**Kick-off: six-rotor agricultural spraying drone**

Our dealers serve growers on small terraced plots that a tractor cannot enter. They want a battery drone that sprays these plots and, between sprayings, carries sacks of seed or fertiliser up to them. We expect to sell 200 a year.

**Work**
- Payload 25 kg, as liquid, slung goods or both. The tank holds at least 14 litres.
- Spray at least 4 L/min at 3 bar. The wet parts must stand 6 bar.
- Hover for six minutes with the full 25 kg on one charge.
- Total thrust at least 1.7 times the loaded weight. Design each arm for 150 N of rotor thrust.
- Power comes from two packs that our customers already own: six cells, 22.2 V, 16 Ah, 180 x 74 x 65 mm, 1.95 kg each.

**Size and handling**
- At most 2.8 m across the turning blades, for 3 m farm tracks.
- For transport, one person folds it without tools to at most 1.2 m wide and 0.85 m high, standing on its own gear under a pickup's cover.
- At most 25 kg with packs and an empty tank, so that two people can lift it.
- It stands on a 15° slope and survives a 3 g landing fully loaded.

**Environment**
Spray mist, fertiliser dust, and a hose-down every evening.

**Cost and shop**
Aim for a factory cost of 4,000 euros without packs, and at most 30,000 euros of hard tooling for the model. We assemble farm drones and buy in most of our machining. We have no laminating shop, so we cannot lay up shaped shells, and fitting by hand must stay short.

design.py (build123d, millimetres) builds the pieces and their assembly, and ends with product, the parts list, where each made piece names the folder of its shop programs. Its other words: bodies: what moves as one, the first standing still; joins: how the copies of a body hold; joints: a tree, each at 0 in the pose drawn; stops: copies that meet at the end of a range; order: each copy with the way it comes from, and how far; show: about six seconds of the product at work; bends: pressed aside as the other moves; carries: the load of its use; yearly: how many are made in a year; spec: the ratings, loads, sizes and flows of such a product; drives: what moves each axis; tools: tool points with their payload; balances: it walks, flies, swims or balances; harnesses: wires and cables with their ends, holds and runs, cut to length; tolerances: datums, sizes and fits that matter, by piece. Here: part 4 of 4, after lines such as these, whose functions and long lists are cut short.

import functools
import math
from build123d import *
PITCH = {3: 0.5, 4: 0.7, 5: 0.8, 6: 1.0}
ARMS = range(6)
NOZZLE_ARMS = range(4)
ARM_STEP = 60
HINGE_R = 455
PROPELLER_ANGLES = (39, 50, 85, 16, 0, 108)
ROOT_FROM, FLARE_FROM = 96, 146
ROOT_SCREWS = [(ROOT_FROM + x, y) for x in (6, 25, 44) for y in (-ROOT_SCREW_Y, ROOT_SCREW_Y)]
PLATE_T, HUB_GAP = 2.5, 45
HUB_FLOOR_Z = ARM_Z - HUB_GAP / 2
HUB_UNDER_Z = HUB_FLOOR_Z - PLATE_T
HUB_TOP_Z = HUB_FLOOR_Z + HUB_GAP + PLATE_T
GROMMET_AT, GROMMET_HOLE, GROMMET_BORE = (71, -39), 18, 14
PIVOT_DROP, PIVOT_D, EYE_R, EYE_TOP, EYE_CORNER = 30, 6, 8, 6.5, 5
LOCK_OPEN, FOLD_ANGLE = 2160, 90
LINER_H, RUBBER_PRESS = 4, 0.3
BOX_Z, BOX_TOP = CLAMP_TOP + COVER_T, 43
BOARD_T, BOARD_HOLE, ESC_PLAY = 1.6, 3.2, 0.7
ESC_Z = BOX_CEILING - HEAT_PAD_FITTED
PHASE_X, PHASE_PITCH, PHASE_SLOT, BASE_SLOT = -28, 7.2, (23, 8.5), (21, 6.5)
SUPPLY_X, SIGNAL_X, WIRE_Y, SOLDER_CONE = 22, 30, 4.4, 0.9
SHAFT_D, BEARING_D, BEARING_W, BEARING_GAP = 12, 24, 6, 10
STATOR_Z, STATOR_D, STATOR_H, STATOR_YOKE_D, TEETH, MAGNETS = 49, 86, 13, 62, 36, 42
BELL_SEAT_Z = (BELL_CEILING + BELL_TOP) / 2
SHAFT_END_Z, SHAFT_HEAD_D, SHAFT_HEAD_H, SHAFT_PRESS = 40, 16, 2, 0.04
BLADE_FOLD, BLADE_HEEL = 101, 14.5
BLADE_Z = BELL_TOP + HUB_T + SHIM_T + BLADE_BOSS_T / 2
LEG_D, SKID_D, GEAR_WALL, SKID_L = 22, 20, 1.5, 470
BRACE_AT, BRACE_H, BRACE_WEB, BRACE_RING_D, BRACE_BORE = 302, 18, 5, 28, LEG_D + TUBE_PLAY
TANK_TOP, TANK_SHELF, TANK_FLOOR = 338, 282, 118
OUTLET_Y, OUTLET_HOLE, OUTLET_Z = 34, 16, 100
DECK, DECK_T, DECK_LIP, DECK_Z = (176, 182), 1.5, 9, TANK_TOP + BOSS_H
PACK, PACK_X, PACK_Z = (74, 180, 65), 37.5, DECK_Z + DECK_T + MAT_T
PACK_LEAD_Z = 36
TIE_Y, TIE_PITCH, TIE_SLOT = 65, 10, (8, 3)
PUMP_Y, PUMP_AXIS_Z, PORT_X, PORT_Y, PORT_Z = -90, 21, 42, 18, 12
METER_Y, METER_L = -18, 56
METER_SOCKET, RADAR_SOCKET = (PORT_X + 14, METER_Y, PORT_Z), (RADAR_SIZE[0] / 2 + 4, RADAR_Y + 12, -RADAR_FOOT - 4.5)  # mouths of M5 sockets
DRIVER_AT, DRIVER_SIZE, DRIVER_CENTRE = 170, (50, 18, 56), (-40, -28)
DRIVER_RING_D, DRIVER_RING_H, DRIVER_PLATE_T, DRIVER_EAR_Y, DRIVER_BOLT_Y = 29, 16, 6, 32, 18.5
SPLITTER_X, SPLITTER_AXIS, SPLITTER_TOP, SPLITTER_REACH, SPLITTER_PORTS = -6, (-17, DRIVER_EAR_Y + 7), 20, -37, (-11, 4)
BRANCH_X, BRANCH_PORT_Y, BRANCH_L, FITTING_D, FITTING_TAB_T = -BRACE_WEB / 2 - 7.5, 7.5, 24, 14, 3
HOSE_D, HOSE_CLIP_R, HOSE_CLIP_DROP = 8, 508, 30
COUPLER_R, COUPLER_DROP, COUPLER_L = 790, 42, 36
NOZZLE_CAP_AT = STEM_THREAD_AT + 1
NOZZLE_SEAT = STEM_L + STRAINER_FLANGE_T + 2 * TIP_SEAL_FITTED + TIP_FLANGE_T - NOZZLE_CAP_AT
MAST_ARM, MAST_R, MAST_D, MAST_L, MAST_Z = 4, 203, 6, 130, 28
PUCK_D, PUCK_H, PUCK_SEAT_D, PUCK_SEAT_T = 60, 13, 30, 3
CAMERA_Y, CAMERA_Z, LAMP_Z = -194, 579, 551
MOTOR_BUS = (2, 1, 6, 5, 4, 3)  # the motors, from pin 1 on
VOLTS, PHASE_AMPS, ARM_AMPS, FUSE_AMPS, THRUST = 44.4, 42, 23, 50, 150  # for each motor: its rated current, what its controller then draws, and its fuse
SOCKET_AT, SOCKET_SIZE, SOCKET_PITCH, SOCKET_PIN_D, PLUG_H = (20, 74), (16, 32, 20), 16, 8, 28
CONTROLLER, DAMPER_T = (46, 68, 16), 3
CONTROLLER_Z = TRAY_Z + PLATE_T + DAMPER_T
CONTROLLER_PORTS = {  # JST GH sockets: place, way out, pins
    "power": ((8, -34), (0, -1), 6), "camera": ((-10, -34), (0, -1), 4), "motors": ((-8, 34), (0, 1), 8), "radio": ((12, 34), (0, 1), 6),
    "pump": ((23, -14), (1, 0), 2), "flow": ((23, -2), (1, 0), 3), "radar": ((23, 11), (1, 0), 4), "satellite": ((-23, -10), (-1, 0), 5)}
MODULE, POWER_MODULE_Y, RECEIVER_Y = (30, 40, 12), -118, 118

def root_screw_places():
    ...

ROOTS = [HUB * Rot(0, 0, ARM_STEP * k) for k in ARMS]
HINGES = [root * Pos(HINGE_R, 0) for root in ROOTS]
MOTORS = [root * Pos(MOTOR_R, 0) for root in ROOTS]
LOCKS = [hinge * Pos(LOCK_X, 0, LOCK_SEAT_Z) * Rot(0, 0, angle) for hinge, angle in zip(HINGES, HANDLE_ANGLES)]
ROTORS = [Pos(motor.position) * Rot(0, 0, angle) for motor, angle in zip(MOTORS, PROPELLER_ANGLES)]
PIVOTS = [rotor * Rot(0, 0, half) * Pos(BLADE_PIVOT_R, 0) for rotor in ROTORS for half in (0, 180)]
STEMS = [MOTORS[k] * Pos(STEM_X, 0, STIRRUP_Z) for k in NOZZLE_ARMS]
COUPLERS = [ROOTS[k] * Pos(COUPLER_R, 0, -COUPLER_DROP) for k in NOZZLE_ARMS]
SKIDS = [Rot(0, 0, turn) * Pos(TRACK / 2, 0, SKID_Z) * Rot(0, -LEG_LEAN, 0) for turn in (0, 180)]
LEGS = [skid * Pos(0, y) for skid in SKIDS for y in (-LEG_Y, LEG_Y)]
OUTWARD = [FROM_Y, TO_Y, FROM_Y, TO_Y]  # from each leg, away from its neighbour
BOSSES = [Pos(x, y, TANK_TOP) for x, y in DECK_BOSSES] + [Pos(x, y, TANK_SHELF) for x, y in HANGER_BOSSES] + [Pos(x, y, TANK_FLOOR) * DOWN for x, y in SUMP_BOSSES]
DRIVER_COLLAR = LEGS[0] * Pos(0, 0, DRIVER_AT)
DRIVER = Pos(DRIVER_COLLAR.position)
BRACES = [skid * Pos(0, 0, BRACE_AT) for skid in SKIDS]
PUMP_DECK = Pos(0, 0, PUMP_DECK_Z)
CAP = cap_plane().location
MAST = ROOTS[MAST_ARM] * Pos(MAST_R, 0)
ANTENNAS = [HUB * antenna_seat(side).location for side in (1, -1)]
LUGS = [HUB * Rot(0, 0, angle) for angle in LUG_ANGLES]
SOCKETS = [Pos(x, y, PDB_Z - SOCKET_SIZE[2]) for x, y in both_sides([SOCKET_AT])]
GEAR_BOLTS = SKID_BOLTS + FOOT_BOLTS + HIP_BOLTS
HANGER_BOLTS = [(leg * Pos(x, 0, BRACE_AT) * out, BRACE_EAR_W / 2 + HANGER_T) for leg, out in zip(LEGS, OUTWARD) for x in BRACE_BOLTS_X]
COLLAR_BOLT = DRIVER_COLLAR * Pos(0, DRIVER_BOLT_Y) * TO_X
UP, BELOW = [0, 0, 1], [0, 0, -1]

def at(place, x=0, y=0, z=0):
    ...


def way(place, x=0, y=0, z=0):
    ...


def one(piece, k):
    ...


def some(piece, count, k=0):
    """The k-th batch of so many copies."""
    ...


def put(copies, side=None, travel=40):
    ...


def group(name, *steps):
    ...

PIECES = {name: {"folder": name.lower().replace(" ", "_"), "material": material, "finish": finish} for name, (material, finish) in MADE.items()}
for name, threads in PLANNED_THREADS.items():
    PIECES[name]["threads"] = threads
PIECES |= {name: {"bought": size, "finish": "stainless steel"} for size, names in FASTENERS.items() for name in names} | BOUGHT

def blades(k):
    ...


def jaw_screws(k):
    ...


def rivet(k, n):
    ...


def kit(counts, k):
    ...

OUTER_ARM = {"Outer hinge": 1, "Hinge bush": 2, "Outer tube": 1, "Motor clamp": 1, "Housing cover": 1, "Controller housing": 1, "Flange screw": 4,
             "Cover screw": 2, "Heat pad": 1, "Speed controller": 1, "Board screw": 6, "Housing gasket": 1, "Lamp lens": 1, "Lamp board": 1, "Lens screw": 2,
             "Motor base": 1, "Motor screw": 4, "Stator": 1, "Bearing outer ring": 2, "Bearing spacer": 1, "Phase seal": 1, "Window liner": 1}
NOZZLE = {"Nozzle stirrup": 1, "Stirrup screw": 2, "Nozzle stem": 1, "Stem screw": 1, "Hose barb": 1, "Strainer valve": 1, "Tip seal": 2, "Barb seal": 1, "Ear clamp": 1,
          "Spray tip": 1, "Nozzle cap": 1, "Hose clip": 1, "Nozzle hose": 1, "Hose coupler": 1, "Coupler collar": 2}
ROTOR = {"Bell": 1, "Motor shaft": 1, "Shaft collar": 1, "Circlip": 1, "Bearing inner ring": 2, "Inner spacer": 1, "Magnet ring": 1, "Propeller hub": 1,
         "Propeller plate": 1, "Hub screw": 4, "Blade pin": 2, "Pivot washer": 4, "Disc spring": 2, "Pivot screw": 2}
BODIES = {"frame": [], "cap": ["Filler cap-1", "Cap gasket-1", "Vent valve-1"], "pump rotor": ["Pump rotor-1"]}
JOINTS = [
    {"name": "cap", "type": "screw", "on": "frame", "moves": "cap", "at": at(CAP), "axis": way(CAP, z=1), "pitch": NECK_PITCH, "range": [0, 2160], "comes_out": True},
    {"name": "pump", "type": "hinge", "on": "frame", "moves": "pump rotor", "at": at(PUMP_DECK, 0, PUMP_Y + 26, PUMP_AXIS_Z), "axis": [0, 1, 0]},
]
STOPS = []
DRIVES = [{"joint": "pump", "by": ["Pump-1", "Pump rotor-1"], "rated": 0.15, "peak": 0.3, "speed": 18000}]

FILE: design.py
JOINS = [
    ["Cap gasket-1", "Filler cap-1", "press"], ["Tank outlet-1", "Tank-1", "weld"], ["Filler neck-1", "Tank-1", "weld"], ["Grommet-1", "Lower plate-1", "snap"],
    ["Vent valve-1", "Filler cap-1", "snap"], ["Damping pad-1", "Controller tray-1", "glue"], ["Flight controller-1", "Damping pad-1", "glue"],
    ["Power module-1", "Upper plate-1", "glue"], ["Receiver-1", "Upper plate-1", "glue"],
    ["Mast-1", "Mast saddle-1", "glue"], ["Antenna seat-1", "Mast-1", "glue"],
    ["Satellite antenna-1", "Antenna seat-1", "glue"], ["Driver bracket-1", "Leg-1", "clamp"], ["Battery strap-1", "Battery plate-1", "tie"],
    ["Battery mat-1", "Battery plate-1", "glue"], *[["Battery strap-1", pack, "tie"] for pack in some("Battery pack", 2)],
    *[[socket, "Distribution board-1", "solder"] for socket in some("Battery socket", 2)],
    *[[one("Battery plug", n), one("Battery socket", n), "press"] for n in range(2)],  # held by their sprung contacts
    *[[boss, "Tank-1", "weld"] for boss in some("Tank boss", len(BOSSES))],
]
for n in range(4):
    JOINS += [[one("Canopy lug", n), "Canopy-1", "glue"], [one("Ear clamp", n), one("Nozzle hose", n), "crimp"],
              [one("Lug insert", n), one("Canopy lug", n), "press"],  # melted in
              [one("Leg brace", n // 2), one("Leg", n), "clamp"], [one("Foam sleeve", n), one("Skid", n // 2), "press"],
              [one("Skid plug", n), one("Skid", n // 2), "press"], [one("Hose clip", n), one("Outer tube", n), "clamp"],
              *[[one("Nozzle hose", n), one(fitting, n), "press"] for fitting in ("Hose barb", "Hose coupler")]]  # the coupler grips with a toothed collet
for k in ARMS:
    arm, fold, lock, rotor = (f"{name} {k + 1}" for name in ("arm", "fold", "lock", "rotor"))
    halves, locked = [one("Outer hinge", k), one("Inner hinge", k)], [one("Lock screw", k), one("Outer hinge", k)]
    BODIES[arm] = kit(OUTER_ARM, k) + some("Rivet", 8, k)[4:] + jaw_screws(k) + (kit(NOZZLE, k) if k in NOZZLE_ARMS else [])
    BODIES[lock] = [one("Lock screw", k), one("Lock handle", k), one("Lock clip", k)]
    BODIES[rotor] = kit(ROTOR, k)
    JOINTS += [
        {"name": lock, "type": "screw", "on": "frame", "moves": lock, "at": at(LOCKS[k]), "axis": UP, "pitch": PITCH[6], "range": [0, LOCK_OPEN],
         "holds_by": [one("Drag screw", k), one("Lock screw", k)]},
        {"name": fold, "type": "hinge", "on": "frame", "moves": arm, "at": at(HINGES[k], z=-PIVOT_DROP), "axis": way(HINGES[k], y=1),
         "range": [0, FOLD_ANGLE], "holds_by": locked, "after": {lock: LOCK_OPEN, rotor: (ARM_STEP * k + 90 - PROPELLER_ANGLES[k]) % 180}},
        {"name": rotor, "type": "hinge", "on": arm, "moves": rotor, "at": at(MOTORS[k], z=STATOR_Z), "axis": UP},
    ]
    for half, (letter, copy) in enumerate(zip("ab", blades(k))):
        name = f"blade {k + 1}{letter}"
        BODIES[name] = [copy]
        JOINTS.append({"name": name, "type": "hinge", "on": rotor, "moves": name, "at": at(PIVOTS[2 * k + half], z=BLADE_Z), "axis": UP,
                       "range": [-BLADE_FOLD, BLADE_FOLD], "holds_by": [some("Pivot washer", 2, 2 * k + half)[1], copy]})
    STOPS += [{"joint": fold, "at": 0, "between": halves}, {"joint": fold, "at": FOLD_ANGLE, "between": halves}, {"joint": lock, "at": 0, "between": locked},
              {"joint": lock, "at": LOCK_OPEN, "between": [one("Lock clip", k), one("Inner hinge", k)]}]
    # 0.08 N m/A at 42 and 72 A; hovering with 25 kg takes 3.2 N m at 2,430 rpm. Full thrust takes 5.7 N m at 3,240 rpm:
    # 27 V of back voltage, and 72 A through winding (42 milliohm), arm (14) and the packs that all six share (6 x 18) are 38.8 V
    DRIVES.append({"joint": rotor, "by": [one("Stator", k), one("Magnet ring", k)], "rated": 3.3, "peak": 5.7, "speed": 19440})
    JOINS += [[one(a, k), one(b, k), how] for a, b, how in (
        ("Lock handle", "Lock screw", "press"), ("Inner hinge", "Inner arm", "glue"), ("Outer hinge", "Outer tube", "glue"), ("Motor clamp", "Outer tube", "clamp"),
        ("Root block", "Inner arm", "glue"), ("Arm fairing", "Root block", "glue"), ("Fold brake", "Inner hinge", "glue"),
        ("Stator", "Motor base", "glue"), ("Magnet ring", "Bell", "glue"), ("Motor shaft", "Bell", "press"), ("Lamp board", "Lamp lens", "glue"))]
    JOINS += [[copy, one(seat, k), how] for piece, count, seat, how in (
        ("Hinge bush", 2, "Outer hinge", "press"), ("Bearing outer ring", 2, "Motor base", "press"),
        ("Bearing inner ring", 2, "Motor shaft", "press"),  # a push fit, so that the bell can be drawn off
        ("Hub screw", 4, "Bell", "glue"), ("Blade pin", 2, "Propeller hub", "press")) for copy in some(piece, count, k)]
    JOINS += [[screw, pin, "glue"] for screw, pin in zip(some("Pivot screw", 2, k), some("Blade pin", 2, k))]


def hub_steps():
    steps = [
        put("Lower plate-1"), put("Grommet-1", UP), put(some("Hub post", 12), UP), put(some("Leg socket", 4), BELOW), put(some("Socket screw", 12), BELOW),
        put(some("Board post", 4), UP), put(some("Board post screw", 4), BELOW),
        group("board", put("Distribution board-1"), put(some("Battery socket", 2), BELOW)), put("@board", UP, 70), put(some("Tray post", 4), UP),
        put(some("Battery socket screw", 4), BELOW),
        group("camera", put("Camera bracket-1"), put("Camera-1", [0, -1, 0]), put(some("Camera screw", 2), [0, 1, 0])),
        put("@camera", BELOW, 80), put(some("Bracket screw", 2), UP), put(some("Bracket nut", 2), BELOW),
    ]
    for k in ARMS:
        steps += [group(f"whole arm {k + 1}", *arm_steps(k)), put(f"@whole arm {k + 1}", UP, 70), put(some("Root screw", len(ROOT_SCREWS), k), BELOW, 15)]
    return steps + [put("Upper plate-1", UP), put(some("Root screw", len(root_screw_places()), 1), UP), put(some("Post screw", 12), UP)]


def bolted(bolt, nut, places, n):
    return [put(one(bolt, n), way(places[n][0], z=1)), put(one(nut, n), way(places[n][0], z=-1), 12)]


def gear_steps(side):
    up, legs = way(SKIDS[side], z=1), (2 * side, 2 * side + 1)
    steps = [put(one("Skid", side))]
    for n in legs:
        end = way(SKIDS[side] * OUTWARD[n], z=1)
        steps += [put(one("Skid tee", n), end, 200), *bolted("Leg bolt", "Leg nut", GEAR_BOLTS, n), put(one("Leg", n), up),
                  *bolted("Leg bolt", "Leg nut", GEAR_BOLTS, n + 4), put(one("Skid plug", n), end), put(one("Foam sleeve", n), end, 160)]
    if side == 0:
        steps += [group("driver", put("Driver bracket-1"), put("Pump driver-1", [0, -1, 0]), put(some("Driver screw", 2), [0, 1, 0])),
                  put("@driver", up, 450), put("Collar screw-1", way(COLLAR_BOLT, z=1)), put("Collar nut-1", way(COLLAR_BOLT, z=-1), 12),
                  put("Hose splitter-1", [0, 1, 0]), put("Splitter screw-1", [0, 1, 0])]
    inward = way(SKIDS[side], -1)
    steps += [put(one("Leg brace", side), up, 280), *[put(one("Brace rivet", n), way(SKIDS[side] * OUTWARD[n], z=1)) for n in legs],
              put(one("Hose branch", side), inward), put(some("Branch screw", 2, side), inward)]
    return [group(f"gear {side + 1}", *steps), put(f"@gear {side + 1}", way(SKIDS[side], z=-1), 50),
            *[step for n in legs for step in bolted("Leg bolt", "Leg nut", GEAR_BOLTS, n + 8)]]


def tank_steps():
    return [
        group("pump", put("Pump plate-1"), put(["Pump-1", "Pump rotor-1"], UP), put("Pump cover-1", UP), put(some("Pump cover screw", 4), UP),
              put("Flowmeter-1", UP), put(some("Pump screw", 6), BELOW), put("Radar-1", BELOW), put(some("Radar screw", 2), UP)),
        group("cap", put("Filler cap-1"), put("Cap gasket-1", way(CAP, z=-1)), put("Vent valve-1", way(CAP, z=1))),
        group("deck", put("Battery plate-1"), put("Battery mat-1", UP), {"put": ["Battery strap-1"], "in_place": "threaded"}),
        group("tank", put("Tank-1"), put("Filler neck-1", way(CAP, z=1)), put("Tank outlet-1", BELOW),
              *[put([one("Tank boss", n), one("Boss insert", n)], way(boss, z=1)) for n, boss in enumerate(BOSSES)],
              put(some("Tank hanger", 4), UP), put(some("Hanger screw", 4), UP), put("@deck", UP), put(some("Deck screw", 4), UP),
              put(some("Pump post", 4), BELOW), put("@pump", BELOW, 55), put(some("Pump plate screw", 4), BELOW, 60), put("@cap", way(CAP, z=1))),
        {"put": ["@tank"], "path": [[0, 0, -40], [0, -450, 0]]},
        *[step for n in range(len(HANGER_BOLTS)) for step in bolted("Hanger bolt", "Hanger nut", HANGER_BOLTS, n)],
    ]


def arm_steps(k):
    n, out, left, right = k + 1, way(ROOTS[k], 1), way(ROOTS[k], y=1), way(ROOTS[k], y=-1)
    bushes, lens_screws = some("Hinge bush", 2, k), some("Lens screw", 2, k)
    upper, lower = zip(some("Bearing outer ring", 2, k), some("Bearing inner ring", 2, k))
    nozzle = [] if k not in NOZZLE_ARMS else [
        group(f"nozzle {n}", put(one("Nozzle stem", k)), put(one("Nozzle stirrup", k), UP), put(one("Stem screw", k), UP),
              *[put(one(piece, k), way(ROOTS[k], -1)) for piece in ("Barb seal", "Hose barb")],
              *[put(copy, BELOW) for copy in (one("Tip seal", 2 * k), one("Strainer valve", k), one("Tip seal", 2 * k + 1), one("Spray tip", k), one("Nozzle cap", k))]),
        group(f"nozzle hose {n}", put(one("Nozzle hose", k)), put(one("Ear clamp", k), out, 12)),
        put(f"@nozzle {n}", BELOW), put(some("Stirrup screw", 2, k), right), put(one("Hose clip", k), BELOW, 60),
        put(f"@nozzle hose {n}", way(ROOTS[k], -1), 12), put([one("Hose coupler", k), *some("Coupler collar", 2, k)], way(ROOTS[k], -1), 20)]
    return [
        put(one("Root block", k)), put(one("Inner arm", k), out, 60), put(rivet(k, 0), left), put(rivet(k, 1), right), put(one("Arm fairing", k), out, 300),
        put(one("Inner hinge", k), out), put(rivet(k, 2), left), put(rivet(k, 3), right), put(one("Fold brake", k), out),
        group(f"bell {n}", put(one("Bell", k)), put(one("Motor shaft", k), UP), put(one("Magnet ring", k), BELOW), put(one("Shaft collar", k), BELOW)),
        group(f"motor {n}", put(one("Motor base", k)), put(list(upper), BELOW), put(one("Bearing spacer", k), BELOW), put(one("Inner spacer", k), BELOW),
              put(list(lower), BELOW), put(one("Stator", k), UP), put(f"@bell {n}", UP), put(one("Circlip", k), BELOW)),
        group(f"drive {n}", put(one("Controller housing", k)), put(one("Phase seal", k), UP), put(f"@motor {n}", UP), put(some("Motor screw", 4, k), BELOW), put(one("Heat pad", k), BELOW),
              put(one("Speed controller", k), BELOW), put(some("Board screw", 6, k), BELOW), put(one("Housing gasket", k), BELOW), put(one("Housing cover", k), BELOW),
              put(some("Cover screw", 2, k), BELOW), put(one("Window liner", k), BELOW), put(one("Motor clamp", k), BELOW), put(some("Flange screw", 4, k), BELOW)),
        group(f"lamp {n}", put(one("Lamp lens", k)), put(one("Lamp board", k), way(ROOTS[k], -1))),
        group(f"outer hinge {n}", put(one("Outer hinge", k)), put(bushes[0], right), put(bushes[1], left)),
        put(f"@outer hinge {n}", out), put(one("Hinge pin", k), right), put(one("Pin clip", k), BELOW),
        group(f"lock {n}", put(one("Lock screw", k)), put(one("Lock handle", k), way(LOCKS[k], 1))), put(f"@lock {n}", UP),
        put(one("Lock clip", k), out, 70), put(one("Drag screw", k), right), put(one("Outer tube", k), out, 50), put(rivet(k, 4), left), put(rivet(k, 5), right),
        put(f"@drive {n}", out, 100), put(jaw_screws(k), right), *nozzle, put(rivet(k, 6), left), put(rivet(k, 7), right),
        put(f"@lamp {n}", out), put(lens_screws[0], left), put(lens_screws[1], right),
    ]


def electronics_steps():
    return [
        put("Controller tray-1", UP), put(some("Tray screw", 4), UP), put("Damping pad-1", UP), put("Flight controller-1", UP), put(["Power module-1", "Receiver-1"], UP),
        put("Mast saddle-1", UP), put("Mast strap-1", BELOW), put(some("Saddle screw", 2), UP), put(some("Saddle nut", 2), BELOW),
        put("Mast-1", UP), put("Antenna seat-1", UP), put("Satellite antenna-1", UP),
        *[group(f"lug {n + 1}", put(one("Canopy lug", n)), put(one("Lug insert", n), BELOW)) for n in range(4)],
        group("canopy", put("Canopy-1"), *[put(f"@lug {n + 1}", way(LUGS[n], -1)) for n in range(4)],
              *[put(one(piece, n), way(ANTENNAS[n], z=side), 15) for n in range(2) for piece, side in (("Rod antenna", 1), ("Antenna nut", -1))]),
        put("@canopy", UP, 90), put(some("Canopy screw", 4), BELOW, 15),
    ]


def propeller_steps(k):
    washers = some("Pivot washer", 4, k)
    return [group(f"propeller {k + 1}", put(one("Propeller hub", k)), put(some("Blade pin", 2, k), BELOW), put(washers[::2], UP), put(blades(k), UP),
                  put(washers[1::2], UP), put(some("Disc spring", 2, k), UP), put(one("Propeller plate", k), UP), put(some("Pivot screw", 2, k), UP)),
            put(f"@propeller {k + 1}", UP), put(some("Hub screw", 4, k), UP)]


ORDER = [
    *hub_steps(), *gear_steps(0), *gear_steps(1), *tank_steps(), *electronics_steps(),
    *[step for k in ARMS for step in propeller_steps(k)],
    {"put": some("Battery pack", 2), "path": [[0, 0, DECK_LIP], [0, 280, 0]]}, put(some("Battery plug", 2), BELOW, 20),
]

# Supply rails
#   44.4 V: two 6S packs in series (QS12, AWG1): 123 A in hover, 138 A with all motors at their rating, 348 A for 10 s at full thrust;
#           through a 50 A fuse each to six speed controllers (XT90, AWG10 silicone, good for 51 A; 23 A at the rating, 58 A at full thrust),
#           and through 4 A fuses to the pump driver and the power module (XT30, AWG20)
#   12 V 0.5 A and 3.3 V: made on each speed controller for its gates, its arm lamp and its processor
#   12 V 2 A and 5 V 3 A: from the power module to the flight controller, which feeds camera, receiver, satellite antenna, radar and flowmeter
# Each rotor: flight controller, motor bus, distribution board, throttle pair, speed controller, three phase wires; no encoder, no brake.
#   The controller holds its motor to 42 A (72 A for 10 s), trips at 90 A, and sends amps and temperature back on the throttle wire
# Pump: flight controller, spray loom, pump driver, three phase wires
# Stop: disarming by radio stops all motors; pulling either battery plug cuts every rail.
#   The flight controller stops them when the radio link fails on the ground, and each speed controller when its throttle signal fails


def socket_on(board, reference, **more):
    return {"board": board, "ref": reference, **more}


def end_on(copy, by, place, point, out, **more):
    return {"on": copy, "by": by, "at": at(place, *point), "out": way(place, *out), **more}


def port(name):
    place, out, pins = CONTROLLER_PORTS[name]
    return end_on("Flight controller-1", f"JST GH {pins}", FRAME, (*place, CONTROLLER_Z + CONTROLLER[2] / 2), (*out, 0), row=[-out[1], out[0], 0], keyed="labelled")


def lead(name, after, first, last, length, points=(), cover=None, **conductors):
    """A harness of one run, from a to b; holds and their further lengths may stand among the points."""
    via = ["a", length, *[list(p) if isinstance(p, tuple) else p for p in points], "b"]
    return {"name": name, "after": after, "ends": {"a": first, "b": last}, "runs": [{"via": via, "cover": cover} if cover else via], **conductors}


def pin_to_pin(size, amps, nets, first="a", last="b"):
    return [[net, f"{first}.{pin}", f"{last}.{pin}", f"{size} {colour}", amps] for pin, (net, colour) in enumerate(nets, 1)]


def cable(kind, d, cores=(), amps=0):
    made_up = {"cores": [[net, str(pin), str(pin), colour, amps] for pin, (net, colour) in enumerate(cores, 1)]} if cores else {}
    return [{"kind": kind, "d": d, "from": "a", "to": "b"} | made_up]


def hose(name, after, first, last, length, points=(), **holds):
    ends = [end_on(copy, "fitting", *where) for copy, *where in (first, last)]
    return lead(name, after, *ends, length, points, holds=holds, cables=cable("white PU hose 8x6", HOSE_D))


FRAME, PDB = Location(), "Distribution board-1"
PHASES = [("U", "blue"), ("V", "yellow"), ("W", "black")]
MODULE_Z = HUB_TOP_Z + MODULE[2] / 2


def arm_wiring(k):
    """The loom lies free in the arm, and its plugs pass every bore, so a drive comes off with it."""
    root, motor, esc, n = ROOTS[k], MOTORS[k], one("Speed controller", k), k + 1
    rise, drop = (round(gap - SOLDER_CONE, 1) for gap in (ESC_Z - BOARD_T - BOX_Z + LINER_H / 2, STATOR_Z - ESC_Z + BOARD_T))
    plugged = {"keyed": "each reaches only its own socket", "after": f"@whole arm {n}"}
    plus, minus, pair, lamp = ({"by": one("Window liner", k), "at": at(motor, x, y, BOX_Z - LINER_H / 2), "along": BELOW}
                               for x, y in ((SUPPLY_X, -WIRE_Y), (SUPPLY_X, WIRE_Y), (SIGNAL_X, WIRE_Y), (SIGNAL_X, -WIRE_Y)))
    pads = {name: socket_on(esc, reference, out=BELOW, after=esc) for name, reference in (("supply", "J1"), ("return", "J5"), ("throttle", "J3"))}
    return [
        {"name": f"Arm {n}", "after": f"@drive {n}",
         "ends": {"power": socket_on(PDB, f"J{11 + k}", **plugged), "signal": socket_on(PDB, f"J{21 + k}", **plugged)} | pads,
         "holds": {"root": {"at": at(root, FLARE_FROM, 0, -8), "along": way(root, 1)}, "tip": {"at": at(motor, -25, 0, -6), "along": way(root, 1)},
                   "plus": plus, "minus": minus, "pair": pair},
         "runs": [["power", 66, "root"], ["signal", 95, "root"], {"via": ["root", 758, at(root, HINGE_R, 0, -7), "tip"], "cover": "braid"},
                  ["tip", 62, "plus", rise, "supply"], ["tip", 62, "minus", rise, "return"],
                  {"via": ["tip", 80, at(motor, SUPPLY_X, WIRE_Y, -4), "pair"], "cover": "shrink"}, ["pair", rise, "throttle"]],
         "wires": [[f"VARM{n}>VBAT", "power.2", "supply.1", "AWG10 silicone red", ARM_AMPS], ["GND", "power.1", "return.1", "AWG10 silicone black", ARM_AMPS],
                   [f"M{n}>PWM", "signal.1", "throttle.1", "AWG26 silicone white", 0.01], ["GND>SGND", "signal.2", "throttle.2", "AWG26 silicone black", 0.01]]},
        lead(f"Phases {n}", esc, end_on(one("Stator", k), "lead", motor, (PHASE_X, 0, STATOR_Z), BELOW, row=way(root, y=-1), pitch=PHASE_PITCH),
             socket_on(esc, "J2", out=UP), drop, wires=pin_to_pin("AWG10 silicone", PHASE_AMPS, PHASES)),
        lead(f"Lamp {n}", f"@drive {n}", socket_on(esc, "J4", out=BELOW, after=esc), socket_on(one("Lamp board", k), "J1", out=way(root, -1)), rise, ["liner", 60],
             "shrink", holds={"liner": lamp}, wires=pin_to_pin("AWG26 silicone", 0.1, [("+12V>LAMP+", "red"), ("GND>LAMP-", "black")])),
    ]


def hub_wiring():
    inner_y, fitted = POWER_MODULE_Y + MODULE[1] / 2, "Receiver-1"
    bus = [(f"M{n}", colour) for n, colour in zip(MOTOR_BUS, ("white", "yellow", "orange", "green", "blue", "violet"))] + 2 * [("GND", "black")]
    return [
        lead("Power module supply", fitted, socket_on(PDB, "J5", keyed="either outlet serves"), end_on("Power module-1", "lead", FRAME, (-9, inner_y, MODULE_Z), (0, 1, 0)), 55,
             wires=pin_to_pin("AWG20 silicone", 1, [("GND", "black"), ("VAUX", "red")])),
        lead("Controller supply", fitted, end_on("Power module-1", "lead", FRAME, (9, inner_y, MODULE_Z), (0, 1, 0)), port("power"), 70, [(8, -66, MODULE_Z + 4)],
             wires=pin_to_pin("AWG26 silicone", 0.8, 2 * [("+5V", "red")] + [("+12V", "yellow"), ("VSENSE", "white")] + 2 * [("GND", "black")])),
        lead("Motor bus", fitted, port("motors"), socket_on(PDB, "J3"), 45, [(-5, 52, 580)], wires=pin_to_pin("AWG28 silicone", 0.01, bus)),
        lead("Radio", fitted, end_on("Receiver-1", "lead", FRAME, (6, RECEIVER_Y - MODULE[1] / 2, MODULE_Z), (0, -1, 0)), port("radio"), 65,
             wires=pin_to_pin("AWG28 silicone", 0.4, [("+5V", "red"), ("SBUS", "white"), ("TX", "green"), ("RX", "blue"), ("VIDEO", "yellow"), ("GND", "black")])),
        lead("Camera cable", fitted, end_on("Camera-1", "lead", FRAME, (0, CAMERA_Y, LAMP_Z), (0, 1, 0)), port("camera"), 78, ["floor", 105, (0, -72, 578)],
             holds={"floor": {"by": "tape", "on": "Lower plate-1", "at": [0, -120, HUB_FLOOR_Z + 1.6], "along": [0, 1, 0], "after": "@camera"}},
             cables=cable("4x0.14 cable", 3, [("+12V", "red"), ("VIDEO", "yellow"), ("LIGHT", "white"), ("GND", "black")], 0.7)),
        lead("Satellite cable", "Satellite antenna-1", end_on("Satellite antenna-1", "lead", MAST, (0, 19, MAST_Z + MAST_L + PUCK_SEAT_T), BELOW), port("satellite"), 82,
             ["mast", 385, (-62, -195, 585), (-36, -196, 545), (-30, -180, 532), (-24, -160, 545), (-22, -140, 549), (-15, -95, 556), (-24, -68, 580), (-46, -32, 592)],
             holds={"mast": {"tie": "Mast-1", "at": at(MAST, 0, 4.7, 85), "along": UP}},
             cables=cable("5x0.08 cable", 3, [("+5V", "red"), ("CANH", "white"), ("CANL", "yellow"), ("PPS", "green"), ("GND", "black")], 0.1)),
        *[lead(f"Antenna lead {n + 1}", fitted, end_on("Receiver-1", "U.FL", FRAME, (side * 11, RECEIVER_Y + 10, HUB_TOP_Z + MODULE[2]), UP, exit=[side, 0, 0], keyed="either serves"),
               end_on(one("Rod antenna", n), "lead", ANTENNAS[n], (0, 0, -9), BELOW), 125, [(side * 55, 132, 600)], cables=cable("coax", 1.13)) for n, side in enumerate((1, -1))],
        *[lead(f"Battery lead {n + 1}", "Battery plug-2",
               end_on(one("Battery pack", n), "lead", FRAME, (side * PACK_X, PACK[1] / 2, PACK_Z + PACK_LEAD_Z), (0, 1, 0), row=[side, 0, 0], pitch=12),
               end_on(one("Battery plug", n), "solder", SOCKETS[n], (0, 0, -PLUG_H), BELOW, row=[0, side, 0], pitch=SOCKET_PITCH), 160, [(side * 28, 122, 425)],
               wires=pin_to_pin("AWG1 silicone", len(ARMS) * ARM_AMPS, zip(nets, ("red", "black"))))
          for n, (side, nets) in enumerate(((1, ("VBAT", "MID")), (-1, ("MID", "GND"))))],
    ]


def spray_wiring():
    x, z = DRIVER_CENTRE
    y = -DRIVER_PLATE_T - DRIVER_SIZE[1] / 2
    ties = {name: {"tie": "Leg-1", "at": at(LEGS[0], 0, -LEG_D / 2 - 3, height), "along": way(LEGS[0], z=-1)} for name, height in (("hip", 460), ("knee", 350), ("shin", 250))}
    past_brace = at(LEGS[0], 0, -BRACE_RING_D / 2 - 8, BRACE_AT)
    return [
        {"name": "Spray loom", "after": "Receiver-1",
         "ends": {"outlet": socket_on(PDB, "J4", keyed="either outlet serves"), "pump": port("pump"), "flow": port("flow"), "height": port("radar"),
                  "driver": end_on("Pump driver-1", "lead", DRIVER, (x + 14, y, z + DRIVER_SIZE[2] / 2), UP),
                  "meter": end_on("Flowmeter-1", "M5 3", PUMP_DECK, METER_SOCKET, (1, 0, 0)),
                  "radar": end_on("Radar-1", "M5 4", PUMP_DECK * Pos(0, 0, -PLATE_T), RADAR_SOCKET, (1, 0, 0))},
         "holds": ties | {"ports": {"at": [52, -6, 588], "along": [0.8, -0.6, 0]}, "hub": {"at": [*GROMMET_AT, 556], "along": BELOW},
                          "sensors": {"at": [120, -52, 110], "along": [-0.8, 0, -0.6]}},
         "runs": [["pump", 28, "ports"], ["flow", 28, "ports"], ["height", 33, "ports"], ["ports", 55, "hub"], ["outlet", 85, [40, -52, 582], "hub"],
                  {"via": ["hub", 148, [*GROMMET_AT, HUB_UNDER_Z - 5], [100, -76, 495], "hip", 111, "knee", 103, past_brace, "shin"], "cover": "braid"}, ["shin", 76, "driver"],
                  {"via": ["shin", 185, [185, -72, 205], [155, -60, 150], "sensors"], "cover": "braid"}, ["sensors", 65, "meter"], ["sensors", 85, "radar"]],
         "wires": [*pin_to_pin("AWG20 silicone", 1.5, [("GND", "black"), ("VPUMP", "red")], "outlet", "driver"),
                   ["PUMP", "pump.1", "driver.3", "AWG26 silicone white", 0.01], ["GND", "pump.2", "driver.4", "AWG26 silicone black", 0.01],
                   *pin_to_pin("AWG26 silicone", 0.02, [("+5V", "red"), ("FLOW", "yellow"), ("GND", "black")], "flow", "meter"),
                   *pin_to_pin("AWG26 silicone", 0.3, [("+5V", "red"), ("CANH", "white"), ("CANL", "yellow"), ("GND", "black")], "height", "radar")]},
        lead("Pump phases", "Hanger nut-8", end_on("Pump driver-1", "lead", DRIVER, (x - DRIVER_SIZE[0] / 2, y, z - 18), (-1, 0, 0)),
             end_on("Pump-1", "MR30", PUMP_DECK, (30, PUMP_Y - 4, 33), (1, 0, 0), row=[0, 1, 0]), 145, cover="sleeve", wires=pin_to_pin("AWG20 silicone", 2, PHASES)),
    ]


def plumbing():
    fitted, (x, y) = "Hanger nut-8", SPLITTER_AXIS
    inlets = [(one("Hose branch", n), BRACES[n], (BRANCH_X, 0, -BRANCH_L), BELOW) for n in range(2)]
    lower, upper = (("Hose splitter-1", DRIVER_COLLAR, (SPLITTER_REACH, y, z), (-1, 0, 0)) for z in SPLITTER_PORTS)
    suction, delivery = (("Pump-1", PUMP_DECK, (side * PORT_X, PUMP_Y + PORT_Y, PORT_Z), (0, 1, 0)) for side in (-1, 1))
    meter_in, meter_out = (("Flowmeter-1", PUMP_DECK, (PORT_X, METER_Y + side * METER_L / 2, PORT_Z), (0, side, 0)) for side in (-1, 1))
    hoses = [
        hose("Suction hose", fitted, ("Tank outlet-1", FRAME, (-20, OUTLET_Y, OUTLET_Z), (-1, 0, 0)), suction, 135, [(-58, 0, 96)]),
        hose("Meter hose", "Flowmeter-1", delivery, meter_in, 26),
        hose("Delivery hose", fitted, meter_out, lower, 230, [(80, 48, 96), (150, -6, 130)]),
        hose("Right riser", fitted, ("Hose splitter-1", DRIVER_COLLAR, (x, y, SPLITTER_TOP), UP), inlets[0], 92),
        hose("Left riser", fitted, upper, inlets[1], 250, [(120, 45, 122), "tail", 320, (-150, 45, 150)],
             tail={"tie": "Pump plate-1", "at": at(PUMP_DECK, 0, TIE_Y, HOSE_D / 2 + 0.2), "along": [-1, 0, 0]}),
    ]
    for k in NOZZLE_ARMS:
        side, brace, rear = (1, 0, k == 1) if k < 2 else (-1, 1, k == 2)
        outlet = (one("Hose branch", brace), BRACES[brace], (BRANCH_X, side * BRANCH_PORT_Y * (1 if rear else -1), BRANCH_L), UP)
        coupler = (one("Coupler collar", 2 * k), COUPLERS[k], (-COUPLER_L / 2, 0, 0), (-1, 0, 0))
        points = [(112, 50, 440), (112, 160, 475), (185, 320, 510)] if rear else [(185, -8, 372), (280, -4, 455), (370, 0, 505)]
        under_hinge = at(HINGES[k], z=-50)
        hoses.append(hose(f"Arm hose {k + 1}", fitted, outlet, coupler, 610 if rear else 445, [*[(side * u, v, w) for u, v, w in points], under_hinge, "clip", 267],
                          clip={"by": one("Hose clip", k), "at": at(ROOTS[k], HOSE_CLIP_R, 0, -HOSE_CLIP_DROP), "along": way(ROOTS[k], 1)}))
    return hoses


HARNESSES = [harness for k in ARMS for harness in arm_wiring(k)] + hub_wiring() + spray_wiring() + plumbing()


def every(joint, value):
    return {f"{joint} {k + 1}": value for k in ARMS}


def spinning(turns):
    """Neighbours turn opposite ways, and stop with their blades across the arm."""
    return {f"rotor {k + 1}": (ARM_STEP * k + 90 - PROPELLER_ANGLES[k]) % 360 + 360 * (-turns - 1 if k % 2 else turns) for k in ARMS}


def blades_folded(angle):
    return {f"blade {k + 1}{letter}": side * angle for k in ARMS for letter, side in (("a", 1), ("b", -1))}


product = {
    "name": "Six-rotor agricultural spraying drone",
    "yearly": 200,
    "pieces": PIECES,
    "bodies": BODIES,
    "joins": JOINS,
    "joints": JOINTS,
    "stops": STOPS,
    "bends": [[one("Fold brake", k), one("Outer hinge", k)] for k in ARMS],
    "drives": DRIVES,
    "balances": True,
    "tools": [{"on": "Tank-1", "at": [0, 0, TANK_SHELF], "payload_kg": 25}],  # the tank takes 15.7 L of it; the full 25 kg is cargo slung from the leg braces
    "carries": [{"on": ["Tank-1"], "newtons": 250}, {"on": some("Leg brace", 2), "newtons": 250}],
    "tolerances": {  # the bell stays tight on its shaft when hot, and the shaft is a close fit in its bearings
        "Bell": {"features": [{"at": [SHAFT_D / 2, 0, BELL_SEAT_Z], "size": "H7"}]},
        "Motor shaft": {"features": [{"at": [(SHAFT_D + SHAFT_PRESS) / 2, 0, BELL_SEAT_Z], "size": "js6"}, {"at": [SHAFT_D / 2, 0, BOX_TOP + BEARING_W], "size": "h6"}]},
    },
    "harnesses": HARNESSES,
    "order": ORDER,
    "show": [
        {"move": spinning(4) | {"pump": 1800}, "light": True, "seconds": 3, "steady": True},
        {"move": every("lock", LOCK_OPEN) | blades_folded(80), "seconds": 1},
        {"move": every("fold", FOLD_ANGLE), "seconds": 1.2},
        {"move": every("fold", 0), "seconds": 1},
        {"move": every("lock", 0) | blades_folded(0), "seconds": 0.8},
    ],
    "spec": {"grams": 23100, "volts": VOLTS, "watts": 5500, "run_hours": 0.1,
             "loads": [{"on": "Propeller hub-1", "newtons": THRUST, "way": UP, "at": at(ROTORS[0], z=BLADE_Z)}, {"in": "Nozzle stem-1", "bar": 6}],
             "flows": [{"of": "water", "bar": 3, "in": at(COUPLERS[0], 2 - COUPLER_L / 2), "out": at(STEMS[0], z=-NOZZLE_CAP_AT - NOZZLE_SEAT - 8), "bore": 2.5}]},
}
